**Kick-off: hand orthosis driven by shape memory alloy**

Our rehabilitation group studies shape memory alloy (SMA) as a quiet drive for people with a weak grip. It needs a hand orthosis for its own trials: a glove for the right hand whose SMA drive closes the four fingers. The thumb stays passive. An artificial hand belongs to each set, so that we can prove the set before anyone wears it. We build ten sets a year.

Targets:
- A full fist: 70° at the knuckle, 90° at the middle joint, 50° at the end joint.
- At least 2 N at each finger pad. The trial object is a 30 g tube.
- Closed within 15 s, and open again within 5 minutes of switching off. We must be able to free the wearer at once, without power.
- 15 V supply, up to 10 A, and no more than 120 W. Supply and controller stay on the bench.
- No more than 650 g worn, and 1.5 kg with the artificial hand.
- Hard parts on the forearm within 280 mm long and 100 mm wide, and no more than 50 mm above the sleeve. Leads and their connector may hang outside that.
- Nothing on the skin above 43 °C, in a dry room at 20 to 25 °C. One failed sensor must not let the drive overheat.
- The camera must see the drive move.

It has to fit hands of glove size 9, with differing finger lengths. The artificial hand mounts on our bench stand, which is built of 45 × 45 mm profile with 10 mm slots.

Aim for €1,000 a set in materials, bought parts and outside work. Our prototype workshop works in plastics and light metal. There is no money for hard tooling, and one technician builds every set by hand.

**Design reasoning**

**1. What a fist asks of the drive**

A line on the palm side of each finger, 12.4 mm from its axis, does the bending. The artificial hand's middle and end pins sit 5 mm toward the palm, so the lever there starts at 7.4 mm. A fist takes in about 18.5 + 16 + 8 = 42.5 mm of line. I set the stroke at 50 mm; the rest is for the give of glove, straps and knots.

On a long, straight finger, knuckle and middle joint need nearly the same pull, but friction leaves less of it at the middle joint, which therefore governs. The pad lies 47 mm beyond it and the hand's own spring resists with 13 N mm, so 2 N needs (2 × 47 + 13) / 7.4 = 14.5 N in the line. I start with 22 N, to leave room for friction.

**2. Coils instead of straight wire, and four of them**

- Straight SMA wire at 4 % strain needs 50 / 0.04 = 1,250 mm. In a 280 mm frame that means pulleys.
- One coil of 2 mm wire, 11 mm mean diameter, gives enough force. For the same heat it needs four times the current of four thin coils in series, 20 A, and it cools more slowly.
- Four coils of 1 mm wire, 6.5 mm outside, give 4 × 160 × π × 1³ / (16 × 2.75) = 45.7 N at 160 MPa shear; I count on 45 N.

At the end of the stroke 0.65 % shear strain remains. At an assumed 25 GPa that gives 25,000 × 0.0065 = 163 MPa, barely over 160, so the pull at the end is still to be measured; if it falls short, the coils need fewer turns. This takes 32 turns in bank A and 24 in the shorter bank B.

**3. Two sliders for four fingers**

Four sliders would double the drivers and sensors. With four rods each, they would also add 200 g to the 550 g that I expect to be worn; the limit is 650. A single slider would tie all fingers together. So index and middle share one slider, and ring and little the other. Each pair's two tendons are one braided line that slips through a closed eye: if one finger meets the tube first, the other goes on closing.

| Axis | Needed | Given |
|---|---|---|
| Each slider | 2 × 14.5 = 29 N at the fingers, plus friction | 45 N |
| Each finger | 14.5 N at the middle joint | 22 N at the slider |

**4. A frame the camera sees through**

Clear acrylic, laser-cut, serves both camera and cost. Machined aluminium with ball bushings would run more smoothly, but hides the drive and costs more. The sliders run on 4 mm stainless rods in plain 4.2 mm holes. The springs lie symmetrically about the tendon eye, so their pull doesn't tilt the slider.

A tab under each slider runs in a slot of the base, whose ends are the stops. The springs pull the elbow plate inward with 90 N; a 2 mm lip passes this to the base's end. Steel eyes and crimp terminals keep each coil 28 mm from slider and elbow plate.

**5. Taking the line round 210° of bends**

A fist turns the line through 3.7 rad. At a friction of 0.3, as on plastic or rubber, a third of the pull would get round these bends; at 0.1, about 70 %. So beyond the slider's eye the line turns only on polished ceramic eyelets. On the glove, printed nylon saddles and guides hold them, sewn on like buttons. PTFE liners keep the palm's silicone off the straight runs.

A closed ring would have to pass the wearer's joints. I use open hook-and-loop bands, trimmed to the finger. The silicone cushions cast over them carry no line pull. The tendon eye slides 5 mm in and 12 mm out to trim the line, and a set screw locks it.

**6. Opening without a return spring**

Pushing an untrained cold bank home can take 21 N. A return spring of that force would leave 24 N for closing, or 12 N a finger, which misses the grip target. Instead the coils are trained two-way and lengthen as they cool, while the opening fingers draw the slider home.

**7. Heat and leads**

Below the lower coils lie 5.75 mm of air, 3 mm of acrylic (except over the sliders' slots), 2 mm of slit aramid felt and the sleeve. Two thermistors sit on each bank: one for the driver, which holds 90 °C, and one for a separate guard, which cuts off at 100 °C. A current cut-out on the bench backs them up.

Bank A has 2.5 ohm and B 1.9 ohm, so 5 A gives 62.5 + 47.5 = 110 W. The 0.5 mm² leads loop beside the frame to take up the stroke. P-clips on the elbow plate hold them, and they end in one keyed 16-pole plug.

**8. An artificial hand that opens like a wearer's**

Palm and forearm are hollow, with 2.5 mm walls, to save mass. Each finger joint is a tongue in a fork on a 2.5 mm pin, with stops at both ends of its travel. A torsion spring straightens it: 23 N mm at the knuckle and 13 at the others. That puts about 13 / 7.4 = 1.8 N in each line, or 3.5 N on each slider.

**Making ten sets without hard tooling**

- Acrylic plates and sliders: laser blanks; holes reamed, drilled and tapped; end plates' feet milled.
- Rods and eye clamps: turned from bar.
- Patch, heat barrier and padding: laser-cut.
- Pad, strips and ring cushions: silicone cast in place, so they fit round the sewn parts.
- Saddles, guides and hand form: sintered PA12; the finger joints' pin holes are sized in a jig.
- Torsion springs: coiled wire. Support: sawn profile. Liners: cut PTFE tube.
- Bought: glove, sleeve, straps, SMA springs with terminals, eyelets, eyes, collars, thermistors, plug and fasteners.

**Assembly and service**

1. Screw the forearm form to the profile. Pull on the sleeve with its straps and barrier, then fit the palm form.
2. Pin the fingers together with their springs and screw them on.
3. Off the form, sew patch, liners, guides, bands and saddles to the glove. Seal its coating, cast the silicone, then pull the glove on with its bands open.
4. Build the sliders. Screw the end plates to the base, set the sliders in their slots, and push the rods through.
5. Hook in the springs, tie on the thermistors and clip the leads.
6. Fasten the frame on the arm. Thread and knot the lines with the fingers straight, slide the eyes in until taut, and lock them.

To change a pair of springs, release its contacts from the plug, undo the clip and unhook the pair with its leads. One pair in each bank also has a thermistor lead in a shared splice, which has to be cut and renewed.

**Check against the brief**

- Fist angles: the stops allow 70, 90 and 50°. Whether 7 mm covers the give is to be tested.
- 2 N at each pad: to be tested. With 18 N left at the middle joint, (18 × 7.4 − 13) / 47 = 2.6 N.
- 30 g tube: to be tested with the grip.
- Closing in 15 s: to be tested; I estimate 2 s to warm and 50 / 5 = 10 s to move.
- Opening in 5 minutes: to be tested; I estimate three to four in still air.
- Freeing the wearer: not met yet. Opening the straps should let the frame slide toward the hand and slacken all lines; a set screw frees one pair. The sleeve may still hold the frame, though, and the screw needs a key: each tendon eye must get a catch that a bare hand can undo from outside the cover, even when a bank overheats. The pull grows with the heat above 50 °C: up to 45.7 × (100 − 50) / (90 − 50) = 57 N at the guard's 100 °C, and more if the guard fails.
- Supply: 15 V and 10 A are met by calculation, with 12.5 V across bank A and 5 A in each bank. The 120 W is to be tested: the springs take 110 W, which leaves 10 W for leads, current limits and drivers. The limits are step-down converters, as linear ones would draw 15 × 10 = 150 W.
- Mass: about 550 g worn and 1.3 kg in all, both estimates; to be weighed. Cover, brace and catches may add 650 − 550 = 100 g; whether that is enough is to be checked. If not, rods of 4 mm tube with a 3 mm bore save 200 × 3² / 4² = 112 g.
- Forearm size: met without cover and brace, which must also stay within 280 × 100 × 50 mm on the forearm. 250 mm over the rods, 84.5 mm wide and 40.5 mm above the sleeve, both over the clips. The plug hangs on its leads beyond the sleeve.
- 43 °C at the skin: not met yet. Without a cover, a hand can touch the springs at 90 °C. Under the frame it is to be tested.
- One failed sensor: the second has its own cut-off; to be tested.
- Visible drive: met, with clear plates and no opaque cover.
- Size 9 and differing fingers: the glove is size 9, the bands are trimmed, and the line has 17 mm of adjustment; to be tested on wearers.
- Bench stand: met, with the same profile.
- €1,000: not costed. Laser-cut acrylic, plain bearings, a stock glove and cast silicone serve it.

Trade-offs, and risks that stay open:
- The springs lie open and are too hot to touch. A clear, vented lift-off cover must keep fingers off them, with narrow side slots for the leads that move with the sliders; it may slow the cooling, so opening time and skin temperature are to be tested with it on.
- If driver and guard both fail, closed-up coils could come near 190 °C before the current cut-out acts. So the controller tests the guard at every switch-on: it puts a resistor across both thermistors of each bank in turn, so that they read above 100 °C, and heats only if the guard then opens its relay. A guard that fails later is found only at the next switch-on. How warm the skin gets in that case must be worked out before anyone wears the set; if it passes 43 °C, the cut-out must act sooner.
- The return depends on the coils' training, which may fade; then the hand no longer opens by itself, and the slider is pushed home by hand. Cycle tests must show how long the training lasts, and so when the springs have to be renewed.
- The lines cross the wrist about 44 mm above its middle, so they bend it with 90 N × 44 mm = 4 N m, and at the guard's 100 °C with 2 × 57 N × 44 mm = 5 N m. The artificial wrist is rigid, but a wearer has no brace. One that takes this moment must be added; its fit under glove and sleeve has to be worked out.
- The straps must keep the frame from creeping toward the hand under the same pull. Whether they do so at a tightness that a wearer can bear is to be tested.
- The eight rods weigh about 200 g, the largest share of what is worn.

**Open points**

The model below still lacks:
- cover: it holds up release for the bench;
- brace and catches: they hold up release to wearers.

design.py (build123d, millimetres) builds the pieces and their assembly, and ends with product, the parts list, where each made piece names the folder of its shop programs. Part 1 of 3:

FILE: design.py
"""Tendon hand orthosis for the right hand, driven by shape memory alloy (SMA) springs, on its hand form and support."""

import math
from functools import cache
from itertools import accumulate

from build123d import *


# Arm coordinates: X toward the elbow from the wrist plate, Y toward the thumb, Z out of the palm from under the base plate.
ARM_HEIGHT = 75.2
ARM = Location((0, 0, ARM_HEIGHT), (90, 0, 0))
LOW = (Align.CENTER, Align.CENTER, Align.MIN)
HIGH = (Align.CENTER, Align.CENTER, Align.MAX)

# ---- Actuator frame
FRAME_L = 220
BASE_W, BASE_T, BASE_R = 80, 3, 2
PLATE_W, PLATE_H, PLATE_T, PLATE_R = 74, 28, 10, 2
LIP = 2  # under each end plate; it butts against the base's end and squares the plate
SLIDER_W, SLIDER_H = 34, 26
TAB_W, TAB_H, TAB_SLOT_W = 8, 3.5, 11  # under each slider; the ends of its slot in the base are the stops
PULL_Z = BASE_T + PLATE_H / 2  # the line of tendons, spring banks and lower rods
CHANNEL_Y = {"A": 18, "B": -18}
SLIDER_X = {"A": 36, "B": 49}  # wrist-side face, hand open
STROKE = 50  # a fist takes in 43 mm of line; the other 7 are for the give of glove, straps and knots
ROD_D, ROD_L, ROD_CHAMFER = 4, 250, 0.4
ROD_PITCH_Y, ROD_PITCH_Z = 24, 9
ROD_SEAT_D, ROD_RUN_D = 4.03, 4.2
HOLE_CHAMFER = 0.3
TENDON_D = 0.5
WRIST_EYELET_D, WRIST_EYELET_BORE, WRIST_EYELET_FLANGE_D = 4, 2, 5  # both lines of a slider turn down to the palm on it
GLUE_PLAY = 0.1
WRIST_SCREW_Y, ELBOW_SCREW_Y = 24, 18
FRAME_SCREW_D, FRAME_SCREW_L, FRAME_HEAD_D, FRAME_HEAD_H, FRAME_CLEAR_D = 3, 10, 5.7, 1.65, 3.4  # ISO 7380 M3
FRAME_WASHER_D, FRAME_WASHER_BORE, FRAME_WASHER_T, PUNCH_D = 7, 3.2, 0.5, 8  # ISO 7089 M3, in a hole punched through strap and sleeve
FRAME_TAP_DEPTH, FRAME_DRILL_DEPTH, FRAME_DRILL_D = 7.5, 9, 2.5
COLLAR_D, COLLAR_W = 8, 5  # DIN 705 A, bore 4
SET_SCREW_D, SET_SCREW_L = 2.5, 3
SET_SCREW_LEAN = 45  # the key reaches the lower tier between the upper collars

# ---- Spring banks: four springs a slider, each hung between two screw eyes
EYE_PITCH_Y, EYE_PITCH_Z = 10, 10
EYE_THREAD, EYE_THREAD_L, EYE_WIRE, EYE_BORE, EYE_CENTRE = 2, 7, 1.6, 5, 7
EYE_SHOULDER_D, EYE_SHOULDER_T = 4, 0.8
EYE_BEND = (EYE_BORE + EYE_WIRE) / 2
# The tendon eye slides through the slider without turning, to trim the line: 5 mm in, 12 mm out. A set screw in a brass barrel locks it; slackened, it frees the fingers.
TENDON_EYE_CENTRE, TENDON_EYE_D, TENDON_EYE_L, TENDON_EYE_HOLE_D = 9, 2, 25, 2.1
TENDON_EYE_FOOT = TENDON_EYE_CENTRE - EYE_BEND - EYE_WIRE / 2
EYE_CLAMP_D, EYE_CLAMP_L, EYE_CLAMP_BELOW = 5, 8, 3
RING_TONGUE_D, RING_TONGUE_BORE, RING_TONGUE_T, TERMINAL_NECK_W = 6.5, 3.2, 0.8, 3
BARREL_FROM, BARREL_L, BARREL_W, BARREL_R = 9, 8, 3.2, 1.2
LEAD_BARREL_L, LEAD_BARREL_OFF = 5, 2.7  # a second crimp beside the neck, open toward the coil
TERMINAL_AT = EYE_CENTRE + EYE_BEND + (RING_TONGUE_BORE - EYE_WIRE) / 2 - 0.05
COIL_AT = TERMINAL_AT + BARREL_FROM + BARREL_L
SMA_WIRE, SMA_D, SMA_TAIL, SMA_LEAD_IN = 1, 6.5, 5, 3
SMA_R = (SMA_D - SMA_WIRE) / 2
SMA_TURNS = {"A": 32, "B": 24}  # so few that a bank keeps its full pull to the end of the stroke
SMA_L = {c: FRAME_L - 2 * PLATE_T - SLIDER_X[c] - 2 * COIL_AT for c in "AB"}
SMA_PITCH = {c: (SMA_L[c] - 2 * SMA_LEAD_IN) / SMA_TURNS[c] for c in "AB"}
SMA_HOT_SHEAR_MODULUS = 25000
SMA_AF, SMA_HOT, SMA_SHEAR_PER_K = 50, 90, 4  # held at 90 C the alloy stays partly martensite above 160 MPa shear, so a blocked bank pulls no harder
# The springs are trained two-way: they lengthen by themselves as they cool, and the opening fingers draw the slider home
# Where a wearer's fingers don't open, or the training has faded, the slider is pushed home by hand, with 21 N at most.

# ---- Leads and heat sensors
LEAD_D, LINK_D, SENSOR_LEAD_D = 2, 1.5, 0.8
LEAD_LOOPS = {  # X, Y and Z along the slack loop from the lower and the upper tier
    "A": (((84, 48, 17), (106, 55, 26), (153, 41, 31), (188, 22, 34)), ((93, 42, 34), (112, 45, 35), (157, 35, 37), (190, 16, 37))),
    "B": (((95, -50, 14), (114, -61, 15), (166, -57, 16), (194, -47, 15)), ((102, -48, 33), (122, -65, 30), (152, -71, 27), (186, -56, 22))),
}
LEAD_TURNS = (  # along, outward and up from the crimp, for the outer and the inner spring of the lower and the upper tier: under the rods, or over them
    (((12, 6, -3),), ((9, 3, -2), (16, 13, -6))),
    (((10, 1, 5), (18, 8, 13)), ((10, 2, 3), (23, 9, 17))),
)
LEAD_GATHER = {"A": (242, -5, 29), "B": (243, -33, 14)}
CLIP_D, CLIP_W, CLIP_T, CLIP_BEND, CLIP_GAP, CLIP_REACH, CLIP_END = 4.7, 8, 1.4, 1, 0.2, 9, 13  # squeezes a slider's four leads, and a sensor lead in each gap between them
CLIP_SIDE_Z = 9  # the screw of B's clip, in the elbow plate's side; A's stands in the middle of its top
THERMISTOR_D, THERMISTOR_TURN = 0.8, 1.75  # one on each upper spring, so many turns from the fixed end, where the terminal no longer cools the wire
FINE_LEAD_D, FINE_LEAD_L, FINE_LEAD_BOW, SENSOR_JOINT_D, SENSOR_JOINT_L = 0.2, 10, 2, 2, 4  # hair-thin leads draw little heat from the bead
BINDING_L, BINDING_T, LACING_T = 3, 0.15, 0.3  # thread round wire and bead, and cord round terminal and leads
SENSOR_RISE, SENSOR_WAYS = (7, 0, 5), {"A": ((203, 13, 34), (236, 10, 33)), "B": ((202, -36, 30), (238, -37, 9))}  # off the terminal; before and behind the clip
SPLICE_AT, SPLICE_D, SPLICE_BORE, SPLICE_L = (246, 4, 4), 5, 1.6, 12
PLUG_AT, PLUG_L, PLUG_W, PLUG_H, PLUG_PITCH, PLUG_ROWS, PLUG_CAVITY_D = (274, -21, 4), 14, 8, 25, 3, 8, 2.2  # two columns on 3 mm pitch

# ---- Fingers. Each has its own frame at the knuckle: x to the tip, z out of its palm side.
FINGER_Z = -18
FINGERS = {  # knuckle X and Y, spread and roll toward the thumb, proximal phalanx, middle phalanx, slider, palm liner
    "index": (-167, 35, 23, 15, "long", "short", "A", "medium"),
    "middle": (-172, 8, 6, 5, "long", "long", "A", "long"),
    "ring": (-172, -17, -5, -5, "long", "long", "B", "medium"),
    "little": (-159, -45.5, -15, -7, "short", "short", "B", "short"),
}
PROXIMAL_L = {"long": 32, "short": 28}
MIDDLE_L = {"long": 27, "short": 21}
DISTAL_L, TIP_L = 34, 14
FLEXION = {"knuckle": 70, "middle joint": 90, "end joint": 50}
FINGER_R, GLOVE_T = 11, 1.2
BONE_R = FINGER_R - GLOVE_T
GLOVE_BORE_R = BONE_R - 0.2  # the knit is stretched on the fingers
GLOVE_ROOT, WRINKLE = -12, 0.5
# A ring is a silicone cushion on the palm side, on a hook-and-loop band that laps on the back and so fits any finger.
RING_W, RING_R, RING_SHIFT, RING_END, RING_STRETCH, RING_EDGE = 9, 13, 2.2, -2, 0.2, 0.5
RING_MITRE_FROM = 11.4  # one edge is mitred on the palm side, so that two rings meet only at a right angle
FIRST_RING, SECOND_RING = -11, 11  # from the middle joint, alike on all fingers
THIRD_RING = 12  # from the end joint
RING_SEAT = RING_W / 2 + 0.5  # to each side of a ring's middle the glove lies fast on the phalanx; beyond, it folds
BAND_W, BAND_T, BAND_R = 6, 0.6, FINGER_R - RING_STRETCH
BAND_LAP, BAND_RAMP = 120, (5, 20)  # degrees: the lap, and where the outer end rises before it. The band comes 110 long, and is trimmed to lap 24 mm on the wearer's finger
BAND_NAP = 0.05
# The line turns only on polished ceramic eyelets. Each is glued into a nylon saddle or guide, which is sewn to the glove like a button
EYELET_D, EYELET_BORE, EYELET_L, EYELET_FLANGE_D, EYELET_FLANGE_T = 2, 0.8, 6, 3, 1
EYELET_SEAT_D, EYELET_ROOF, STITCH_HOLE_D = EYELET_D + GLUE_PLAY, 0.9, 1.5
TENDON_R = BAND_R + BAND_T + EYELET_D / 2
SADDLE_W, SADDLE_L, SADDLE_CROWN_R, SADDLE_STITCH_PITCH = 12, 4.5, 7, 7
SADDLE_AT = EYELET_FLANGE_T - RING_W / 2  # saddle and band begin behind the flange, which is flush with the ring's square edge
GUIDE_W, GUIDE_L, GUIDE_CROWN_R, GUIDE_CORNER_R, GUIDE_STITCH_PITCH = 10, 8, 8, 1.5, (6.5, 4)
LINER_D, LINER_BORE = 2, 1  # keeps the silicone off the line between two guides, and carries no load
LINE_NOTCH_W = 1.8  # the line of a bent finger leaves the outer strip without touching silicone
BEAD_D, BEAD_L = 2.4, 2

# ---- Joints of the hand form: a tongue in a fork, straightened by a torsion spring
PIVOT_Z = {"knuckle": 0, "middle joint": 5, "end joint": 5}  # toward the palm side, where the rings need room to fold and the line has a real finger's lever
PIN_D, PIN_L, PIN_RIDGE = 2.5, 14, 0.08  # ISO 8742: its grooved middle grips the tongue
PIN_SEAT_D, PIN_RUN_D, PIN_SIZING = 2.45, 2.65, 0.05  # as printed, and what reamer and drill then take
PIN_SPOT_D, LEAD_IN = 5, 0.4  # the pin is pressed flush with two spot faces, on which the punch stops
TONGUE_W, FORK_W, CHEEK_R, SOCKET_R = 9, 9.6, 4.2, 4.5
BACK_EDGE = 0.6  # the knit slides over it
FIN_DEPTH, FIN_ANGLE = 7, 45  # carries the glove over the back of the bent joint
ARBOR_D, POCKET_Y, LEG_SLOT_H, LEG_SLOT_W = 5.6, -2.7, 1.5, 2
TORSION_WIRE = {"knuckle": 0.7, "middle joint": 0.6, "end joint": 0.6}  # 23 and 13 N mm when straight; 1280 MPa at most in a fist
TORSION_D, TORSION_TURNS, TORSION_PITCH, TORSION_LEG, TORSION_Y, TORSION_PRELOAD = 7.9, 8, 0.75, 8, 4.1, 100
LEG_FLOOR = -TORSION_D / 2
LEG_LEDGE, LEG_RAMP = 0.15, 1.5  # a ledge on the fin keeps the spring wound until a ramp in the fork lifts its leg off
KNUCKLE_L, SPIGOT_L, SPIGOT_W, PRINT_PLAY = 16, 14, 10, 0.3
FORM_SCREW_D, FORM_SCREW_L, FORM_PILOT_D, FORM_CLEAR_D, FORM_HEAD_D, FORM_HEAD_H = 2.9, 9.5, 2.3, 3.3, 5.5, 2.4
FORM_SCREW_SEAT, FORM_COUNTERBORE_D = 7, 6.5

# ---- Hand and arm. Rows: X, Y from, Y to, Z of the back, Z of the flat palm side, shoulder width, Z of the widest line.
PALM_Z = -6.7
FORM_Z = PALM_Z - GLOVE_T
GLOVE_END, CUFF_END, SLEEVE_END, FORM_END = -66, -9, 262, 254
HAND_ROWS = (
    (-174, -16, 16, -25, FORM_Z, 9, -17),
    (-170, -29, 33, -28, FORM_Z, 9, -18),
    (-164, -43, 45, -30, FORM_Z, 9, -18),
    (-157, -53, 50, -31, FORM_Z, 9, -18),
    (-148, -57, 51, -33, FORM_Z, 9, -18),
    (-136, -57, 53, -36, FORM_Z, 9, -18),
    (-122, -56, 58, -39, FORM_Z, 9, -18),
    (-109, -53, 56, -42, FORM_Z, 9, -19),
    (-88, -46, 45, -46, FORM_Z, 11, -22),
    (-70, -37, 38, -49, FORM_Z, 14, -26),
    (-58, -33, 35, -49, FORM_Z, 18, -27),
    (-46, -29, 33, -49, FORM_Z, 22, -28),
    (-26, -28, 35, -50, FORM_Z, 24, -29),
    (CUFF_END, -28, 36, -52, FORM_Z, 24, -29),
)
CUFF_ROWS = (
    (GLOVE_END, -38, 40, -51, PALM_Z, 15, -26),
    (-59, -37, 39, -51, PALM_Z, 18, -27),
    (-48, -31, 35, -51, PALM_Z, 22, -28),
    (-34, -32, 39, -52, PALM_Z, 24, -29),
    (-21, -31, 44, -53, PALM_Z, 26, -29),
    (CUFF_END, -30, 39, -54, PALM_Z, 25, -29),
)
RIB_PITCH, RIB_H, HEM_W, HEM_H = 3, 0.3, 4, 0.8
THUMB_AT, THUMB_SPREAD = (-85, 35, -25), 27
THUMB_ROWS = (  # along the thumb, across from, across to, half height
    (-10, -14, -3, 6), (0, -19, 11, 12), (17, -18, 19, 15), (35, -9, 24, 14), (55, 0, 25, 12), (72, 0, 26, 11),
    (90, 0, 24, 10), (100, 1, 21, 8.5), (106, 3, 17, 6), (109, 6, 14, 3.2), (110, 8.5, 11.5, 1.2),
)
FELT_T, SLEEVE_T = 2, 1.5
SLEEVE_Z = -FELT_T
ARM_Z = SLEEVE_Z - SLEEVE_T
FOREARM_ROWS = (
    (CUFF_END, -28, 36, -52, FORM_Z, 24, -29),
    (12, -33, 38, -55, ARM_Z, 20, -29),
    (70, -43, 41, -62, ARM_Z, 18, -29),
    (130, -46, 39, -68, ARM_Z, 16, -30),
    (190, -44, 37, -71, ARM_Z, 15, -32),
    (220, -40, 37, -71, ARM_Z, 15, -33),
    (FORM_END, -42, 26, -70, ARM_Z, 13, -34),
)
WRIST_STRAP_ROW = (-34, 42, -57, SLEEVE_Z, 18, -29)
ELBOW_STRAP_ROW = (-42, 43, -73, SLEEVE_Z, 15, -33)
STRAP_W, STRAP_LAP = 20, 1.5
STRAP_X = {"wrist": CUFF_END + 1, "elbow": 208}
SLEEVE_ROWS = (
    (CUFF_END, *WRIST_STRAP_ROW),
    (STRAP_X["wrist"] + STRAP_W, *WRIST_STRAP_ROW),
    (36, -41, 42, -60, SLEEVE_Z, 16, -29),
    (62, -45, 44, -63, SLEEVE_Z, 15, -29),
    (79, -47, 47, -65, SLEEVE_Z, 17, -29),
    (100, -49, 44, -67, SLEEVE_Z, 16, -29),
    (135, -49, 43, -70, SLEEVE_Z, 15, -30),
    (165, -47, 40, -72, SLEEVE_Z, 14, -31),
    (188, -50, 40, -73, SLEEVE_Z, 15, -32),
    (STRAP_X["elbow"], *ELBOW_STRAP_ROW),
    (STRAP_X["elbow"] + STRAP_W, *ELBOW_STRAP_ROW),
    (237, -46, 38, -73, SLEEVE_Z, 15, -33),
    (248, -55, 34, -73, SLEEVE_Z, 18, -34),
    (256, -48, 30, -72, SLEEVE_Z, 15, -34),
    (SLEEVE_END, -41, 25, -70, -3, 13, -34),
)
BACK_FULLNESS = 2.4
FORM_WALL, PALM_ROOM_X = 2.5, -124
WRIST_SOCKET, WRIST_SOCKET_Y, WRIST_SOCKET_Z, WRIST_SOCKET_R, WRIST_SPIGOT_WALL = (20, 44, 28), 4, -29, 8, 6.5
WRIST_SCREW_PITCH = 14

# ---- Palm: outlines as X, Y and corner radius
PATCH_T, PAD_T, STRIP_T, PAD_EDGE = 1, 4, 3.5, 1.2
PAD_Z = PALM_Z + PATCH_T
PINKED_X, PINKED_Y, PINK_PITCH, PINK_DEPTH, PINK_COUNT = -60, 20, 3, 1.5, 17  # the wrist edge is pinked against fraying
PINKED_EDGE = [(PINKED_X - PINK_DEPTH * (k % 2), PINKED_Y - k * PINK_PITCH / 2, 0.5) for k in range(2 * PINK_COUNT + 1)]
TACKS, TACK_L, TACK_W, TACK_ANGLE = ((-114, 61), (-110, 60)), 5, 1.5, 60  # slots for the stitches at the thumb
PATCH_OUTLINE = (
    (-157, 48, 3), (-152, 51, 6), (-141, 51, 6), (-123, 64, 12), (-111, 66, 12), (-101, 61, 20), (-68, 33, 20), *PINKED_EDGE, (-63, -34, 3),
    (-86, -46, 30), (-110, -54, 30), (-140, -56, 20), (-150, -56, 3), (-156, -36, 6), (-166, -29, 4), (-166, -8, 4), (-171, -4, 2),
    (-166, 0, 4), (-164, 24, 10),
)
PAD_OUTLINE = (
    (-141, 47, 2), (-132, 50, 10), (-123, 56, 6), (-111, 54, 20), (-100, 48, 20), (-92, 45, 6), (-79, 31, 30), (-67, 9, 10), (-69, -1, 10),
    (-76, -13, 8), (-72, -26, 10), (-75, -37, 3), (-100, -45, 30), (-110, -51, 8), (-122, -50, 30), (-136, -46, 2), (-138, -9, 60),
)
PAD_AT, STRIP_AT = (-104, 0), {"inner": (-146, -5), "outer": (-157, -5)}
HOLLOW_AT, HOLLOW_D, HOLLOW_DEPTH = (-8, 14), 44, 1
PAD_NOTCH_AT, PAD_NOTCH_D = (22, 34), 5
STRIP_TABS, STRIP_TAB_W, STRIP_TAB_T = ((4, -14, 11), (4.5, -24.5, 5)), 7, 3  # X, Y and length, from the inner strip toward the pad
STRIP_OUTLINES = {
    "inner": ((-153, 38, 2), (-144, 45, 2), (-142, 28, 30), (-142, -9, 30), (-144, -24, 20), (-139, -39, 20), (-138, -53, 2), (-146, -52, 3), (-148, -33, 20), (-152, -23, 20), (-152, 20, 40)),
    "outer": ((-160, 36, 2), (-154, 38, 2), (-153, 20, 40), (-153, -23, 20), (-149, -34, 20), (-147, -50, 2), (-152, -48, 4), (-156, -34, 10), (-165, -24, 8), (-165, 9, 30), (-162, 24, 30)),
}
# The lines cross the patch's border on top, so that the cloth stays whole under their guides
TENDON_ENTRY = {"index": (-75, 17.5), "middle": (-69, 7), "ring": (-78, -13), "little": (-75, -27)}
KNUCKLE_MOUTH = -9  # from the knuckle, clear of the first ring in a fist
LINER_L = {"long": 82, "medium": 72, "short": 65}
FLANGE_WINDOW = (3, 1.5)  # in the patch, under each eyelet's flange; it marks where the guide is sewn

# ---- Under the frame
BARRIER_W, RIB_GAP, RIB_STEP, RIB_COUNT, RIB_L, RIB_BOW = 60, 2, 3.6, 53, 26, 1
BARRIER_X = (STRAP_X["wrist"] + STRAP_W, STRAP_X["elbow"])
PADDING_L, PADDING_W = 55, 10

# ---- Support: 45 x 45 profile with slot 10
PROFILE_W, PROFILE_X, PROFILE_L, PROFILE_Y, PROFILE_Z, PROFILE_R = 45, 214, 72, -8, -34.5, 3
PROFILE_SLOT, PROFILE_LIP, PROFILE_ROOM, PROFILE_DEEP, PROFILE_BORE, PROFILE_CORNER_BORE = 10, 4.5, 20, 13.5, 10, 7
PROFILE_SCREW_X, PROFILE_SCREW_D, PROFILE_SCREW_L, PROFILE_CLAMP, PROFILE_COUNTERBORE_D = (223, 246), 6, 16, 4, 13
WASHER_D, WASHER_BORE, WASHER_T, WAVE_WASHER_T = 12, 6.4, 1.6, 0.5  # ISO 7089 and DIN 137, M6
SLOT_NUT_L, SLOT_NUT_W, SLOT_NUT_B, SLOT_NUT_EDGE, SLOT_NUT_NECK, SLOT_NUT_RIB, SLOT_NUT_END = 22, 15, 7.5, 5, 9.7, 1.8, 8


# ---- Flowing shapes
def between(rows, keys, key):
    """The row at key, on curves that pass through the given rows and never overshoot them."""
    steps = [b - a for a, b in zip(keys, keys[1:])]
    rates = [[(v - u) / h for u, v in zip(a, b)] for a, b, h in zip(rows, rows[1:], steps)]
    slopes = [rates[0], *([2 * p * q / (p + q) if p * q > 0 else 0 for p, q in zip(a, b)] for a, b in zip(rates, rates[1:])), rates[-1]]
    k = max(0, min(sum(x <= key for x in keys) - 1, len(steps) - 1))
    h = steps[k]
    t = (key - keys[k]) / h
    return [(1 + 2 * t) * (1 - t) ** 2 * a + t * (1 - t) ** 2 * h * p + t * t * (3 - 2 * t) * b + t * t * (t - 1) * h * q
            for a, b, p, q in zip(rows[k], rows[k + 1], slopes[k], slopes[k + 1])]


def row_at(rows, x):
    return between(rows, [r[0] for r in rows], x)


def even(rows, count):
    keys = [0, *accumulate(math.hypot(b[0] - a[0], max(abs(v - u) for u, v in zip(a[1:4], b[1:4]))) for a, b in zip(rows, rows[1:]))]
    return [between(rows, keys, keys[-1] * i / (count - 1)) for i in range(count)]


def grown(row, by):
    x, y0, y1, z0, z1, shoulder, mid = row
    return x, y0 - by, y1 + by, z0 - by, z1 + by, shoulder + by, mid


def section(x, y0, y1, z0, z1, shoulder, mid):
    """Across hand or arm: a flat palm side between two round shoulders, and a full round back."""
    y, half = (y0 + y1) / 2, (y1 - y0) / 2
    quarter = [(shoulder * (1 - math.sin(t)), mid + (z1 - mid) * math.cos(t)) for t in (math.radians(a) for a in (0, 30, 60, 90))]
    reach = lambda t: (abs(math.cos(t)) ** BACK_FULLNESS + math.sin(t) ** BACK_FULLNESS) ** (-1 / BACK_FULLNESS)
    back = [(y + half * reach(t) * math.cos(t), mid + (z0 - mid) * reach(t) * math.sin(t)) for t in (math.radians(a) for a in range(18, 180, 18))]
    points = [Vector(x, *p) for p in [(y1 - u, z) for u, z in quarter] + back + [(y0 + u, z) for u, z in quarter[::-1]]]
    lean = Vector(0, shoulder * math.pi / 6, 0)
    rim = Edge.make_spline(points, [lean, lean], parameters=list(range(len(points))), scale=False)
    return Face(Wire([Edge.make_line(points[-1], points[0]), rim]))


def oval(x, y0, y1, half_height):
    turns = [math.radians(a) for a in range(0, 360, 30)]
    points = [Vector(x, (y0 + y1) / 2 - (y1 - y0) / 2 * math.cos(t), half_height * math.sin(t)) for t in turns]
    return Face(Wire([Edge.make_spline(points, periodic=True, parameters=list(range(len(points) + 1)))]))


def lofted(sections, ruled=False):
    with BuildPart() as body:
        loft(sections, ruled=ruled)
    return body.part


def outline(corners):
    """A flat face through corners (x, y, radius), each rounded with a true arc."""
    arcs = []
    for k, (x, y, radius) in enumerate(corners):
        here = Vector(x, y)
        a, b = (Vector(*corners[(k + step) % len(corners)][:2]) - here for step in (-1, 1))
        half = math.radians(a.get_angle(b)) / 2
        run = min(radius / math.tan(half), 0.45 * min(a.length, b.length))
        a, b = a.normalized(), b.normalized()
        arcs.append((here + a * run, here + (a + b).normalized() * run * (1 - math.sin(half)) / math.cos(half), here + b * run))
    edges = [e for arc, after in zip(arcs, arcs[1:] + arcs[:1]) for e in (Edge.make_three_point_arc(*arc), Edge.make_line(arc[2], after[0]))]
    return Face(Wire(edges))


# ---- Places
def finger_frame(finger):
    x, y, spread, roll = FINGERS[finger][:4]
    return Pos(x, y, FINGER_Z) * Rot(0, 0, 180 - spread) * Rot(roll, 0, 0)


def finger_point(finger, x, y=0, z=0):
    return (finger_frame(finger) * Pos(x, y, z)).position


def joint_xs(finger):
    proximal, middle = FINGERS[finger][4:6]
    return [0, PROXIMAL_L[proximal], PROXIMAL_L[proximal] + MIDDLE_L[middle]]


def ring_xs(finger):
    _, middle, end = joint_xs(finger)
    return [middle + FIRST_RING, middle + SECOND_RING, end + THIRD_RING]


def palm_run(finger):
    """The two mouths between which a tendon runs straight under the pad, at the wrist and at the knuckle."""
    at_knuckle, z = finger_point(finger, KNUCKLE_MOUTH, 0, TENDON_R), PAD_Z + EYELET_D / 2
    end = Vector(at_knuckle.X, at_knuckle.Y, z)
    return end + (Vector(*TENDON_ENTRY[finger], z) - end).normalized() * (LINER_L[FINGERS[finger][7]] + 2 * EYELET_L), end


def guide_places(finger):
    """At the wrist and at the knuckle, behind the eyelet's flange: z along the line into the guide, y out of the palm."""
    start, end = palm_run(finger)
    return [Location(Plane(a, x_dir=Vector(0, 0, 1).cross(b - a), z_dir=b - a)) * Pos(0, 0, EYELET_FLANGE_T) for a, b in ((start, end), (end, start))]


def grid(pitch_x, pitch_y):
    return [(sx * pitch_x / 2, sy * pitch_y / 2) for sy in (-1, 1) for sx in (-1, 1)]


def both_channels(points):
    return [(CHANNEL_Y[c] + x, y) for c in "AB" for x, y in points]


ROD_HOLES = [(y, z + ROD_PITCH_Z / 2) for y, z in grid(ROD_PITCH_Y, ROD_PITCH_Z)]
EYE_HOLES = grid(EYE_PITCH_Y, EYE_PITCH_Z)
FOOT_MIDDLE = (LIP + PLATE_T) / 2
BASE_HOLES = [(x, side * y) for x, y in ((FOOT_MIDDLE, WRIST_SCREW_Y), (FRAME_L - FOOT_MIDDLE, ELBOW_SCREW_Y)) for side in (-1, 1)]
# An end plate's z runs from its outer face into the frame. Each clip's seat: z out of the plate, x from the leads to the screw.
ELBOW_PLATE = Location(Plane((FRAME_L, 0, PULL_Z), x_dir=(0, -1, 0), z_dir=(-1, 0, 0)))
CLIP_SEATS = {
    "A": Plane((0, PLATE_H / 2, PLATE_T / 2), x_dir=(1, 0, 0), z_dir=(0, 1, 0)),
    "B": Plane((PLATE_W / 2, CLIP_SIDE_Z - PULL_Z, PLATE_T / 2), x_dir=(0, -1, 0), z_dir=(1, 0, 0)),
}
EYE_CLAMP = Location((0, -EYE_CLAMP_BELOW, PLATE_T / 2), (-90, 0, 0))  # in the slider, with z toward its top
# From the middle of the wire on top of a coil: the bead on it, and the joint of the bead's leads on the terminal's barrel.
THERMISTOR_BEAD = Vector(0, 0, (SMA_WIRE + THERMISTOR_D) / 2 - 0.02)
SENSOR_JOINT = Vector(FINE_LEAD_L, 0, (BARREL_W + SENSOR_JOINT_D) / 2 - SMA_R)
THUMB = Pos(THUMB_AT) * Rot(0, 0, 180 - THUMB_SPREAD) * Rot(180, 0, 0)
KNUCKLE_SCREW_X = -KNUCKLE_L - SPIGOT_L / 2
WRIST_SCREWS = [(CUFF_END - WRIST_SOCKET[0] / 2, WRIST_SOCKET_Y + side * WRIST_SCREW_PITCH / 2) for side in (-1, 1)]
WRIST_SCREW_SEAT = WRIST_SOCKET_Z + WRIST_SOCKET[2] / 2 + 3
PROFILE_SCREW_SEAT = PROFILE_Z - PROFILE_W / 2 - PROFILE_CLAMP


# ---- Actuator frame
def make_base_plate():
    with BuildPart() as base:
        with BuildSketch():
            with Locations((FRAME_L / 2, 0)):
                RectangleRounded(FRAME_L - 2 * LIP, BASE_W, BASE_R)
            with Locations(*[(SLIDER_X[c], CHANNEL_Y[c]) for c in "AB"]):
                RectangleRounded(PLATE_T + STROKE, TAB_SLOT_W, 1, align=(Align.MIN, Align.CENTER), mode=Mode.SUBTRACT)
        extrude(amount=BASE_T)
        with Locations(*BASE_HOLES):
            Hole(FRAME_CLEAR_D / 2)
    return base.part


def flared_hole(d, flare):
    """The room of a hole through plate or slider, chamfered at both mouths."""
    with BuildPart() as room:
        with BuildSketch(Plane.XZ):
            Polygon((0, 0), (d / 2 + flare, 0), (d / 2, flare), (d / 2, PLATE_T - flare), (d / 2 + flare, PLATE_T), (0, PLATE_T), align=None)
        revolve(axis=Axis.Z)
    return room.part


def end_plate(screw_y, clip_seats=()):
    seat = flared_hole(ROD_SEAT_D, HOLE_CHAMFER)
    with BuildPart() as plate:
        with BuildSketch() as face:
            Rectangle(PLATE_W, PLATE_H)
            fillet(face.vertices().group_by(Axis.Y)[-1], PLATE_R)
        extrude(amount=PLATE_T)
        with Locations((0, -PLATE_H / 2, 0)):
            Box(PLATE_W, LIP, LIP, align=(Align.CENTER, Align.MAX, Align.MIN))
        with Locations(*both_channels(ROD_HOLES)):
            add(seat, mode=Mode.SUBTRACT)
        with Locations(*[Location((side * screw_y, -PLATE_H / 2, FOOT_MIDDLE), (90, 0, 0)) for side in (-1, 1)], *clip_seats):
            Cylinder(FRAME_SCREW_D / 2, FRAME_TAP_DEPTH, align=HIGH, mode=Mode.SUBTRACT)  # M3
            Cylinder(FRAME_DRILL_D / 2, FRAME_DRILL_DEPTH, align=HIGH, mode=Mode.SUBTRACT)
    return plate.part


def make_wrist_plate():
    blank, way = end_plate(WRIST_SCREW_Y), flared_hole(WRIST_EYELET_D + GLUE_PLAY, HOLE_CHAMFER)
    with BuildPart() as plate:
        add(blank)
        with Locations(*both_channels([(0, 0)])):
            add(way, mode=Mode.SUBTRACT)
    return plate.part


def make_elbow_plate():
    blank = end_plate(ELBOW_SCREW_Y, CLIP_SEATS.values())
    with BuildPart() as plate:
        add(blank)
        with Locations(*both_channels(EYE_HOLES)):
            Hole(EYE_THREAD / 2)  # M2
    return plate.part


def make_slider():
    bearing, seat = flared_hole(ROD_RUN_D, HOLE_CHAMFER), EYE_CLAMP_D + GLUE_PLAY
    with BuildPart() as slider:
        with BuildSketch() as face:
            RectangleRounded(SLIDER_W, SLIDER_H, PLATE_R)
            with Locations((0, -SLIDER_H / 2)):
                Rectangle(TAB_W, TAB_H, align=(Align.CENTER, Align.MAX))
            fillet(face.vertices().filter_by(lambda v: abs(v.X) < TAB_W), 0.5)
        extrude(amount=PLATE_T)
        with Locations(*ROD_HOLES):
            add(bearing, mode=Mode.SUBTRACT)
        with Locations(*EYE_HOLES):
            Hole(EYE_THREAD / 2)  # M2
        Hole(TENDON_EYE_HOLE_D / 2)
        with Locations(EYE_CLAMP):
            Cylinder(seat / 2, SLIDER_H, align=LOW, mode=Mode.SUBTRACT)
            Cone(0, seat / 2, 0.3 * seat, align=HIGH, mode=Mode.SUBTRACT)  # the drill's point
    return slider.part


def make_eye_clamp():
    with BuildPart() as barrel:
        Cylinder(EYE_CLAMP_D / 2, EYE_CLAMP_L, align=LOW)
        chamfer(barrel.edges().filter_by(GeomType.CIRCLE), HOLE_CHAMFER)
        Hole(SET_SCREW_D / 2)  # M2.5
        with Locations(Plane.XZ.shift_origin((0, 0, EYE_CLAMP_BELOW))):
            Hole(TENDON_EYE_HOLE_D / 2)
    return barrel.part


def make_guide_rod():
    with BuildPart() as rod:
        Cylinder(ROD_D / 2, ROD_L, align=LOW)
        chamfer(rod.edges().filter_by(GeomType.CIRCLE), ROD_CHAMFER)
    return rod.part


def make_shaft_collar():
    with BuildPart() as collar:
        Cylinder(COLLAR_D / 2, COLLAR_W)
        chamfer(collar.edges().filter_by(GeomType.CIRCLE), HOLE_CHAMFER)
        Hole(ROD_SEAT_D / 2)
        Cylinder(SET_SCREW_D / 2, COLLAR_D, rotation=(-90, 0, 0), align=LOW, mode=Mode.SUBTRACT)
    return collar.part


def make_screw_eye():
    foot = EYE_CENTRE - EYE_BEND
    gap = math.degrees(math.asin(0.8 * EYE_WIRE / EYE_BEND))
    with BuildPart() as eye:
        Cylinder(EYE_THREAD / 2, EYE_THREAD_L, align=HIGH)
        chamfer(eye.edges().sort_by(Axis.Z)[0], HOLE_CHAMFER)
        Cylinder(EYE_SHOULDER_D / 2, EYE_SHOULDER_T, align=LOW)
        Cylinder(EYE_WIRE / 2 - 0.05, foot, align=LOW)
        with Locations(Location((0, 0, EYE_CENTRE), (90, 0, 0))):
            Torus(EYE_BEND, EYE_WIRE / 2, major_angle=360 - gap, rotation=(0, 0, -90 - gap / 2), align=None)
    return eye.part


def make_tendon_eye():
    """Its origin lies on the slider's face."""
    with BuildPart() as eye:
        with Locations((0, 0, TENDON_EYE_FOOT)):
            Cylinder(TENDON_EYE_D / 2, TENDON_EYE_L, align=HIGH)
            Cylinder(EYE_WIRE / 2 - 0.05, EYE_WIRE / 2, align=LOW)
        chamfer(eye.edges().sort_by(Axis.Z)[0], HOLE_CHAMFER)
        with Locations(Location((0, 0, TENDON_EYE_CENTRE), (90, 0, 0))):
            Torus(EYE_BEND, EYE_WIRE / 2)
    return eye.part


def eyelet(d, bore, flange_d):
    """Both mouths are rounded. Its origin lies behind the flange, and its shank points along z."""
    wall = (d - bore) / 2
    with BuildPart() as ceramic:
        with BuildSketch(Plane.XZ) as half:
            with Locations((bore / 2, -EYELET_FLANGE_T)):
                Rectangle(wall, EYELET_L, align=Align.MIN)
                Rectangle((flange_d - bore) / 2, EYELET_FLANGE_T, align=Align.MIN)
            fillet(half.vertices().group_by(Axis.X)[0], wall - 0.1)
        revolve(axis=Axis.Z)
    return ceramic.part


def make_wrist_eyelet():
    return eyelet(WRIST_EYELET_D, WRIST_EYELET_BORE, WRIST_EYELET_FLANGE_D)


def make_spring_terminal():
    with BuildPart() as terminal:
        with BuildSketch():
            Circle(RING_TONGUE_D / 2)
            Rectangle(BARREL_FROM, TERMINAL_NECK_W, align=(Align.MIN, Align.CENTER))
            Circle(RING_TONGUE_BORE / 2, mode=Mode.SUBTRACT)
        extrude(amount=RING_TONGUE_T / 2, both=True)
        with BuildSketch(Plane.YZ.offset(BARREL_FROM)):
            RectangleRounded(BARREL_W, BARREL_W, BARREL_R)
        extrude(amount=BARREL_L)
        with Locations((BARREL_FROM + BARREL_L / 2, 0, 0)):
            with GridLocations(BARREL_L / 3, BARREL_W, 2, 2):
                Box(1.2, 0.8, BARREL_W, mode=Mode.SUBTRACT)  # crimp dents
        with BuildSketch(Plane.YZ.offset(BARREL_FROM + BARREL_L)):
            Circle(SMA_WIRE / 2)
        extrude(amount=-SMA_TAIL, mode=Mode.SUBTRACT)
        with BuildSketch(Plane.YZ.offset(BARREL_FROM)):
            with Locations((0, LEAD_BARREL_OFF)):
                Circle(BARREL_W / 2)
                Rectangle(LEAD_D, LEAD_BARREL_OFF, align=(Align.CENTER, Align.MAX))
                Circle(LEAD_D / 2, mode=Mode.SUBTRACT)
        extrude(amount=-LEAD_BARREL_L)
    return terminal.part


def sma_spring(channel):
    """Stretched, along z between the two barrels, with a straight tail crimped in each."""
    length, turns, pitch, radius, lead_in = SMA_L[channel], SMA_TURNS[channel], SMA_PITCH[channel], SMA_R, SMA_LEAD_IN
    round_way, up = Vector(0, 2 * math.pi * radius, pitch).normalized(), Vector(0, 0, 1)
    with BuildPart() as spring:
        with BuildLine() as wire:
            Line((0, 0, -SMA_TAIL), (0, 0, 0.3))
            Spline((0, 0, 0.3), (0.35 * radius, -0.5 * radius, 0.75 * lead_in), (radius, 0, lead_in), tangents=(up, round_way))
            for k in range(turns):
                Helix(pitch, pitch, radius, center=(0, 0, lead_in + k * pitch))
            Spline((radius, 0, length - lead_in), (0.35 * radius, 0.5 * radius, length - 0.75 * lead_in), (0, 0, length - 0.3), tangents=(round_way, up))
            Line((0, 0, length - 0.3), (0, 0, length + SMA_TAIL))
        with BuildSketch(Plane.XY.offset(-SMA_TAIL)):
            Circle(SMA_WIRE / 2)
        sweep(path=wire.wire())
    return spring.part


def make_sma_spring_a():
    return sma_spring("A")


def make_sma_spring_b():
    return sma_spring("B")


def make_thermistor():
    """The bead, its two fine leads in a slack bow, and the sleeve over their joints."""
    bead, joint = (Vector(p.X, p.Z) for p in (THERMISTOR_BEAD, SENSOR_JOINT + Vector(FINE_LEAD_D, 0, 0)))
    with BuildPart() as sensor:
        with Locations(THERMISTOR_BEAD):
            Sphere(THERMISTOR_D / 2)
        with BuildSketch(Plane.XZ):
            SlotArc(Edge.make_three_point_arc(bead, (bead + joint) / 2 + Vector(0, FINE_LEAD_BOW), joint), FINE_LEAD_D)
        extrude(amount=FINE_LEAD_D, both=True)
        with BuildSketch(Plane.YZ.offset(SENSOR_JOINT.X)):
            with Locations((0, SENSOR_JOINT.Z)):
                Circle(SENSOR_JOINT_D / 2)
        extrude(amount=SENSOR_JOINT_L)
    return sensor.part


def make_thermistor_binding():
    """Aramid thread round wire and bead, soaked in heat-conducting silicone. It shares the thermistor's origin."""
    sensor, arc = make_thermistor(), math.degrees(BINDING_L / SMA_R)
    axis = Vector(2 * math.pi * SMA_R, sum(SMA_PITCH.values()) / 2, 0)
    turn = Plane((0, 0, -SMA_R), x_dir=(-axis.Y, axis.X, 0), z_dir=axis)
    with BuildPart() as binding:
        with Locations(turn):
            Torus(SMA_R, SMA_WIRE / 2 + BINDING_T, major_angle=arc, rotation=(0, 0, 90 - arc / 2), align=None)
        with Locations(THERMISTOR_BEAD):
            Sphere(THERMISTOR_D / 2 + BINDING_T)
        with Locations(turn):
            Torus(SMA_R, SMA_WIRE / 2, mode=Mode.SUBTRACT)
        add(sensor, mode=Mode.SUBTRACT)
    return binding.part


def make_lead_lacing():
    """Ties the thermistor's sleeve to the terminal's barrel, so that no pull on the leads reaches the bead. It shares the thermistor's origin."""
    with BuildPart() as lacing:
        with BuildSketch(Plane.YZ.offset(SENSOR_JOINT.X + (SENSOR_JOINT_L - BINDING_L) / 2)):
            for grow, mode in ((LACING_T, Mode.ADD), (0, Mode.SUBTRACT)):
                with Locations((0, -SMA_R)):
                    RectangleRounded(BARREL_W + 2 * grow, BARREL_W + 2 * grow, BARREL_R + grow, mode=mode)
                SlotCenterPoint((0, SENSOR_JOINT.Z - SENSOR_JOINT_D / 2), (0, SENSOR_JOINT.Z), SENSOR_JOINT_D + 2 * grow, mode=mode)
        extrude(amount=BINDING_L)
    return lacing.part


def make_lead_clip():
    """A P-clip, about its screw."""
    loop, bend = (CLIP_D + CLIP_T) / 2, CLIP_BEND + CLIP_T / 2
    centre, leg = loop + CLIP_T / 2, 1.5 * CLIP_T + CLIP_GAP
    fall = math.degrees(math.asin((centre - leg - bend) / (loop + bend)))
    heel, end = (loop + bend) * math.cos(math.radians(fall)) - CLIP_REACH, CLIP_END - CLIP_REACH
    with BuildPart() as clip:
        with BuildLine(Plane.XZ) as path:
            Line((end, CLIP_T / 2), (-CLIP_REACH, CLIP_T / 2))
            CenterArc((-CLIP_REACH, centre), loop, -90, -270 - fall)
            CenterArc((heel, leg + bend), bend, 180 - fall, 90 + fall)
            Line((heel, leg), (end, leg))
        with BuildSketch(Plane((end, 0, CLIP_T / 2), x_dir=(0, 1, 0), z_dir=(-1, 0, 0))):
            Rectangle(CLIP_W, CLIP_T)
        sweep(path=path.line)
        Hole(FRAME_CLEAR_D / 2)
        fillet(clip.edges().filter_by(Axis.Z).group_by(Axis.X)[-1], 0.4 * CLIP_W)
    return clip.part


def make_lead_splice():
    with BuildPart() as splice:
        Cylinder(SPLICE_D / 2, SPLICE_L, align=LOW)
        chamfer(splice.edges().filter_by(GeomType.CIRCLE), SPLICE_L / 10)
        Hole(SPLICE_BORE / 2)
    return splice.part


def make_power_plug():
    with BuildPart() as plug:
        with BuildSketch(Plane.YZ) as face:
            Rectangle(PLUG_W, PLUG_H)
            chamfer(face.vertices().group_by(Axis.Y)[-1].sort_by(Axis.X)[0], 1)  # the key
            with GridLocations(PLUG_PITCH, PLUG_PITCH, 2, PLUG_ROWS):
                Circle(PLUG_CAVITY_D / 2, mode=Mode.SUBTRACT)
        extrude(amount=PLUG_L)
        with BuildSketch(Plane.XY):  # the latch's barb
            Polygon((PLUG_L / 2, -PLUG_W / 2), (PLUG_L / 2, -PLUG_W / 2 - 1.2), (PLUG_L - 3, -PLUG_W / 2), align=None)
        extrude(amount=PLUG_PITCH / 2, both=True)
    return plug.part


# ---- Palm and rings
def make_palm_patch():
    with BuildPart() as patch:
        extrude(outline(PATCH_OUTLINE), amount=PATCH_T, dir=(0, 0, 1))
        with BuildSketch():
            for place in (p * Pos(0, 0, -EYELET_FLANGE_T / 2) for f in FINGERS for p in guide_places(f)):
                across = place.x_axis.direction
                with Locations((place.position.X, place.position.Y)):
                    RectangleRounded(*FLANGE_WINDOW, 0.5, rotation=math.degrees(math.atan2(across.Y, across.X)))
            with Locations(*TACKS):
                SlotOverall(TACK_L, TACK_W, rotation=TACK_ANGLE)
        extrude(amount=PATCH_T, mode=Mode.SUBTRACT)
    return patch.part


def tunnel(d, start, end):
    """The room for something round that lies along z, open toward -y."""
    with BuildPart() as room:
        with BuildSketch(Plane.XY.offset(start)):
            SlotCenterPoint((0, -d / 2), (0, 0), d)
        extrude(amount=end - start)
    return room.part


def guide_body():
    with BuildPart() as body:
        with BuildSketch():
            with Locations((0, EYELET_SEAT_D / 2 + EYELET_ROOF - GUIDE_CROWN_R)):
                Circle(GUIDE_CROWN_R)
            with Locations((0, -EYELET_D / 2)):
                Rectangle(GUIDE_W, GUIDE_W, align=(Align.CENTER, Align.MIN), mode=Mode.INTERSECT)
        extrude(amount=GUIDE_L)
        fillet(body.edges().filter_by(Axis.Y), GUIDE_CORNER_R)
    return body.part


def make_palm_guide():
    """Bridges an eyelet and the end of the liner. Stitches through its four holes tie it to patch and glove."""
    blank, seat = guide_body(), tunnel(EYELET_SEAT_D, 0, GUIDE_L)
    with BuildPart() as guide:
        add(blank)
        add(seat, mode=Mode.SUBTRACT)
        with Locations(Plane.XZ.shift_origin((0, 0, GUIDE_L / 2))):
            with GridLocations(*GUIDE_STITCH_PITCH, 2, 2):
                Hole(STITCH_HOLE_D / 2)
    return guide.part


def cushion(corners, origin, thickness):
    with BuildPart() as soft:
        extrude(outline([(x - origin[0], y - origin[1], r) for x, y, r in corners]), amount=thickness, dir=(0, 0, 1))
        fillet(soft.edges().group_by(Axis.Z)[-1], PAD_EDGE)
    return soft.part


def line_rooms(origin):
    """What lies on the patch when a cushion is cast, seen from that cushion's origin: guides, liners, and plugs that keep the mouths open."""
    body, plug, shift = guide_body(), tunnel(EYELET_FLANGE_D + GLUE_PLAY, -GUIDE_L, 0), Pos(-origin[0], -origin[1], -PAD_Z)
    liners = [shift * guide_places(f)[0] * tunnel(EYELET_SEAT_D, EYELET_L, EYELET_L + LINER_L[FINGERS[f][7]] - 2 * EYELET_FLANGE_T) for f in FINGERS]
    return liners + [shift * place * room for f in FINGERS for place in guide_places(f) for room in (body, plug)]


def over_the_lines(blank, origin):
    rooms = line_rooms(origin)
    with BuildPart() as soft:
        add(blank)
        add(rooms, mode=Mode.SUBTRACT)
    return soft.part


def palm_pad_blank():
    blank, radius = cushion(PAD_OUTLINE, PAD_AT, PAD_T), (HOLLOW_D**2 / 4 + HOLLOW_DEPTH**2) / (2 * HOLLOW_DEPTH)
    with BuildPart() as pad:
        add(blank)
        with Locations((*HOLLOW_AT, PAD_T - HOLLOW_DEPTH + radius)):
            Sphere(radius, rotation=(90, 0, 0), mode=Mode.SUBTRACT)
        with Locations(PAD_NOTCH_AT):
            Hole(PAD_NOTCH_D / 2)
    return pad.part


def make_palm_pad():
    return over_the_lines(palm_pad_blank(), PAD_AT)


def inner_strip_blank():
    blank = cushion(STRIP_OUTLINES["inner"], STRIP_AT["inner"], STRIP_T)
    with BuildPart() as strip:
        add(blank)
        with BuildSketch():
            for x, y, length in STRIP_TABS:
                with Locations((x, y)):
                    RectangleRounded(STRIP_TAB_W, length, PAD_EDGE)
        extrude(amount=STRIP_TAB_T)
    return strip.part


def make_inner_palm_strip():
    return over_the_lines(inner_strip_blank(), STRIP_AT["inner"])


def outer_strip_blank():
    blank, origin = cushion(STRIP_OUTLINES["outer"], STRIP_AT["outer"], STRIP_T), Vector(STRIP_AT["outer"])
    with BuildPart() as strip:
        add(blank)
        with BuildSketch():
            for finger in FINGERS:  # the line of a bent finger rises through a notch
                start, knuckle = (Vector(p.X, p.Y) - origin for p in (finger_point(finger, x, 0, TENDON_R) for x in (KNUCKLE_MOUTH + LINE_NOTCH_W / 4, 0)))
                SlotCenterPoint((start + knuckle) / 2, knuckle, LINE_NOTCH_W)
        extrude(amount=STRIP_T, mode=Mode.SUBTRACT)
    return strip.part


def make_outer_palm_strip():
    return over_the_lines(outer_strip_blank(), STRIP_AT["outer"])


def make_ring_band():
    """Open: one end lies on the glove, and the other rises over it on the back of the finger, at -y."""
    under, over = -90 - BAND_LAP / 2, 270 + BAND_LAP / 2
    risen, rising = (over - BAND_LAP - before for before in BAND_RAMP)
    with BuildPart() as band:
        with BuildSketch(Plane.XY.offset(SADDLE_AT)):
            with BuildLine():
                ends = []
                for r in (BAND_R, BAND_R + BAND_T):
                    first = CenterArc((0, 0), r, under, rising - under)
                    last = CenterArc((0, 0), r + BAND_T + BAND_NAP, risen, over - risen)
                    Line(first @ 1, last @ 0)
                    ends.append((first @ 0, last @ 1))
                for inside, outside in zip(*ends):
                    Line(inside, outside)
            make_face()
        extrude(amount=BAND_W)
    return band.part


def make_tendon_eyelet():
    return eyelet(EYELET_D, EYELET_BORE, EYELET_FLANGE_D)

def saddle_body():
    with BuildPart() as body:
        with BuildSketch(Plane.XY.offset(SADDLE_AT)):
            with Locations((0, TENDON_R + EYELET_SEAT_D / 2 + EYELET_ROOF - SADDLE_CROWN_R)):
                Circle(SADDLE_CROWN_R)
            with Locations((0, TENDON_R)):
                Rectangle(SADDLE_W, SADDLE_W, mode=Mode.INTERSECT)
            Circle(BAND_R + BAND_T, mode=Mode.SUBTRACT)
        extrude(amount=SADDLE_L)
    return body.part


def make_ring_saddle():
    """Bridges the eyelet, whose flange bears on its end. Stitches through its holes and round its edges tie it to band and glove."""
    blank, seat = saddle_body(), tunnel(EYELET_SEAT_D, 0, SADDLE_L)
    with BuildPart() as saddle:
        add(blank)
        with Locations((0, TENDON_R, SADDLE_AT)):
            add(seat, mode=Mode.SUBTRACT)
        with Locations(Plane.XZ.shift_origin((0, 0, SADDLE_AT + SADDLE_L / 2))):
            with GridLocations(SADDLE_STITCH_PITCH, 0, 2, 1):
                Cylinder(STITCH_HOLE_D / 2, 4 * RING_R, mode=Mode.SUBTRACT)
    return saddle.part


def ring_blank():
    with BuildPart() as ring:
        with Locations((0, RING_SHIFT)):
            Cylinder(RING_R, RING_W)
        fillet(ring.edges().filter_by(GeomType.CIRCLE), RING_EDGE)
        with BuildSketch(Plane.YZ):
            Polygon((RING_MITRE_FROM, RING_W / 2), (RING_MITRE_FROM + RING_W / 2, 0), (RING_MITRE_FROM + RING_W / 2, RING_W / 2), align=None)
        extrude(amount=RING_R, both=True, mode=Mode.SUBTRACT)
        split(bisect_by=Plane.ZX.offset(RING_END))
    return ring.part


def ring_rooms():
    """What a cushion is cast round: the gloved finger, the band, the saddle, and a plug at each mouth. The line rises through the notch in the mitre."""
    saddle, flange = saddle_body(), tunnel(EYELET_FLANGE_D + GLUE_PLAY, -2 * EYELET_FLANGE_T, 0)
    with BuildPart() as rooms:
        Cylinder(BAND_R, 2 * RING_W)
        with Locations((0, 0, SADDLE_AT)):
            Cylinder(BAND_R + BAND_T, BAND_W, align=LOW)
        add(saddle)
        with Locations((0, TENDON_R, SADDLE_AT)):
            add(flange)
        with Locations((0, RING_R, SADDLE_AT + SADDLE_L)):
            Box(EYELET_SEAT_D, RING_R / 2, RING_W / 2, align=LOW)
    return rooms.part


def make_finger_ring():
    """The cushion. It is cast over the sewn saddle and band, and carries none of the line's pull."""
    blank, rooms = ring_blank(), ring_rooms()
    with BuildPart() as ring:
        add(blank)
        add(rooms, mode=Mode.SUBTRACT)
    return ring.part


def tube(d, bore, length):
    with BuildPart() as piece:
        Cylinder(d / 2, length, align=LOW)
        Hole(bore / 2)
    return piece.part


def make_long_palm_liner():
    return tube(LINER_D, LINER_BORE, LINER_L["long"])


def make_medium_palm_liner():
    return tube(LINER_D, LINER_BORE, LINER_L["medium"])


def make_short_palm_liner():
    return tube(LINER_D, LINER_BORE, LINER_L["short"])


def make_tendon_bead():
    return tube(BEAD_D, TENDON_D, BEAD_L)


# ---- Glove: one bought piece, drawn in sections that fold at the finger joints
@cache
def hand_body(skin):
    """Palm and thumb: the hand form's outside, or with skin the glove's."""
    rows = [grown(r, skin) for r in HAND_ROWS]
    rows[0] = (rows[0][0] - skin, *rows[0][1:])
    less = GLOVE_T - skin
    thumb = THUMB_ROWS if skin else [(x - less * x / THUMB_ROWS[-1][0], y0 + less, y1 - less, h - less) for x, y0, y1, h in THUMB_ROWS[:-1]]
    palm_solid = lofted([section(*r) for r in even(rows, 30)])
    thumb_solid = THUMB * lofted([oval(*r) for r in even(thumb, 30)])
    with BuildPart() as hand:
        add(palm_solid)
        add(thumb_solid)
    return hand.part


@cache
def palm_body():
    """The hand form's outside, ending on the four faces that seat the knuckles."""
    reach = {"index": (-28, BONE_R + 0.5), "little": (-BONE_R - 0.5, 40)}
    edge = [finger_point(f, -KNUCKLE_L, y) for f in FINGERS for y in reach.get(f, (-BONE_R - 0.5, BONE_R + 0.5))]
    edge = [(p.X, p.Y) for p in edge]
    hand = hand_body(0)
    with BuildPart() as palm:
        add(hand)
        with BuildSketch(Plane.XY.offset(FINGER_Z)):
            Polygon(*edge, (-200, edge[-1][1]), (-200, edge[0][1]), align=None)
        extrude(amount=30, both=True, mode=Mode.SUBTRACT)
    return palm.part


def make_glove_hand():
    outside, inside = hand_body(GLOVE_T), palm_body()
    with BuildPart() as glove:
        add(outside)
        split(bisect_by=Plane.YZ.offset(GLOVE_END), keep=Keep.BOTTOM)
        add(inside, mode=Mode.SUBTRACT)
        for finger in FINGERS:
            across = Plane(finger_frame(finger) * Location(Plane.YZ))
            with BuildSketch(across.offset(-KNUCKLE_L - 1)):
                Circle(BONE_R + 0.1)
            extrude(amount=KNUCKLE_L, mode=Mode.SUBTRACT)
            with BuildSketch(across.offset(GLOVE_ROOT)):
                Circle(FINGER_R)
                Rectangle(2 * FINGER_R, 2 * FINGER_R, align=(Align.CENTER, Align.MIN))
            extrude(amount=30, mode=Mode.SUBTRACT)
    return glove.part


def make_glove_cuff():
    count = 2 * round((CUFF_END - GLOVE_END) / RIB_PITCH)
    xs = [GLOVE_END + (CUFF_END - GLOVE_END) * k / count for k in range(count + 1)]
    ribs = [section(*grown(row_at(CUFF_ROWS, x), HEM_H if 0 < CUFF_END - x < HEM_W else -RIB_H * (k % 2))) for k, x in enumerate(xs)]
    wrist = [row_at(HAND_ROWS, GLOVE_END + (CUFF_END - GLOVE_END) * k / 9) for k in range(10)]
    with BuildPart() as cuff:
        loft(ribs, ruled=True)
        loft([section(*r) for r in wrist], mode=Mode.SUBTRACT)
    return cuff.part


def glove_section(start, end, free_from, free_to, crease=None):
    """A length of glove finger that puckers between the rings, and on each side of a crease."""
    with BuildPart() as cloth:
        with BuildSketch():
            with Locations((start, GLOVE_BORE_R)):
                Rectangle(end - start, FINGER_R - GLOVE_BORE_R, align=Align.MIN)
            for a, b in ((free_from, crease), (crease, free_to)) if crease else ((free_from, free_to),):
                with BuildLine():
                    ThreePointArc((a, FINGER_R), ((a + b) / 2, FINGER_R + WRINKLE), (b, FINGER_R))
                    Line((b, FINGER_R), (a, FINGER_R))
                make_face()
        revolve(axis=Axis.X)
    return cloth.part


def glove_root(size):
    ring = PROXIMAL_L[size] + FIRST_RING
    return glove_section(GLOVE_ROOT, ring, -1, ring - RING_W / 2, 5)


def make_long_glove_root():
    return glove_root("long")


def make_short_glove_root():
    return glove_root("short")


def make_glove_middle():
    return glove_section(FIRST_RING, SECOND_RING - RING_SEAT, FIRST_RING + RING_W / 2, SECOND_RING - RING_SEAT)


def glove_end(size):
    ring = SECOND_RING - MIDDLE_L[size]
    return glove_section(ring - RING_SEAT, THIRD_RING - RING_SEAT, ring + RING_W / 2, THIRD_RING - RING_SEAT)


def make_long_glove_end():
    return glove_end("long")


def make_short_glove_end():
    return glove_end("short")


def make_glove_tip():
    dome, free = DISTAL_L - TIP_L, THIRD_RING + RING_W / 2
    with BuildPart() as tip:
        with BuildSketch():
            with BuildLine():
                Polyline((dome, GLOVE_BORE_R), (THIRD_RING - RING_SEAT, GLOVE_BORE_R), (THIRD_RING - RING_SEAT, FINGER_R), (free, FINGER_R))
                Spline((free, FINGER_R), (dome + 3, FINGER_R - 0.2), (DISTAL_L - 4.5, FINGER_R - 2.6), (DISTAL_L, 0), tangents=((1, 0), (0, -1)))
                Line((DISTAL_L, 0), (DISTAL_L - GLOVE_T, 0))
                EllipticalCenterArc((dome, 0), TIP_L - GLOVE_T, GLOVE_BORE_R, start_angle=0, arc_size=90)
            make_face()
        revolve(axis=Axis.X)
    return tip.part


# ---- Sleeve and what lies under the frame
@cache
def forearm_body():
    return lofted([section(*r) for r in even(FOREARM_ROWS, 20)])


def make_sleeve():
    """A knit tube, open at both ends; past the form its hem draws in a little."""
    inside = forearm_body()
    with BuildPart() as sleeve:
        loft([section(*r) for r in even(SLEEVE_ROWS, 50)])
        add(inside, mode=Mode.SUBTRACT)
        loft([section(FORM_END - 1, *grown(FOREARM_ROWS[-1], -0.3)[1:]), section(SLEEVE_END + 1, *grown(SLEEVE_ROWS[-1], -SLEEVE_T)[1:])], mode=Mode.SUBTRACT)
        with Locations(*BASE_HOLES):
            Cylinder(PUNCH_D / 2, PUNCH_D, align=HIGH, mode=Mode.SUBTRACT)
    return sleeve.part


def strap(row, x):
    with BuildPart() as band:
        extrude(section(0, *grown((0, *row), FELT_T + STRAP_LAP)[1:]), amount=STRAP_W, dir=(1, 0, 0))
        split(bisect_by=Plane.XY.offset(row[2] + 12), keep=Keep.BOTTOM)  # the ends lap on the back of the arm
        extrude(section(*grown((0, *row), FELT_T)), amount=STRAP_W, dir=(1, 0, 0))
        extrude(section(0, *row), amount=STRAP_W, dir=(1, 0, 0), mode=Mode.SUBTRACT)
        with Locations(*[(at - x, y) for at, y in BASE_HOLES]):
            Cylinder(PUNCH_D / 2, PUNCH_D, align=HIGH, mode=Mode.SUBTRACT)
    return band.part


def make_wrist_strap():
    return strap(WRIST_STRAP_ROW, STRAP_X["wrist"])


def make_elbow_strap():
    return strap(ELBOW_STRAP_ROW, STRAP_X["elbow"])


def rib_gap():
    with BuildSketch() as gap:
        SlotArc(Edge.make_three_point_arc((0, (RIB_GAP - RIB_L) / 2), (RIB_BOW, 0), (0, (RIB_L - RIB_GAP) / 2)), RIB_GAP)
    return gap.face().outer_wire()


def rib_gap_places():
    return [((k - (RIB_COUNT - 1) / 2) * RIB_STEP, side * (RIB_L + RIB_GAP) / 2) for side in (-1, 1) for k in range(RIB_COUNT)]
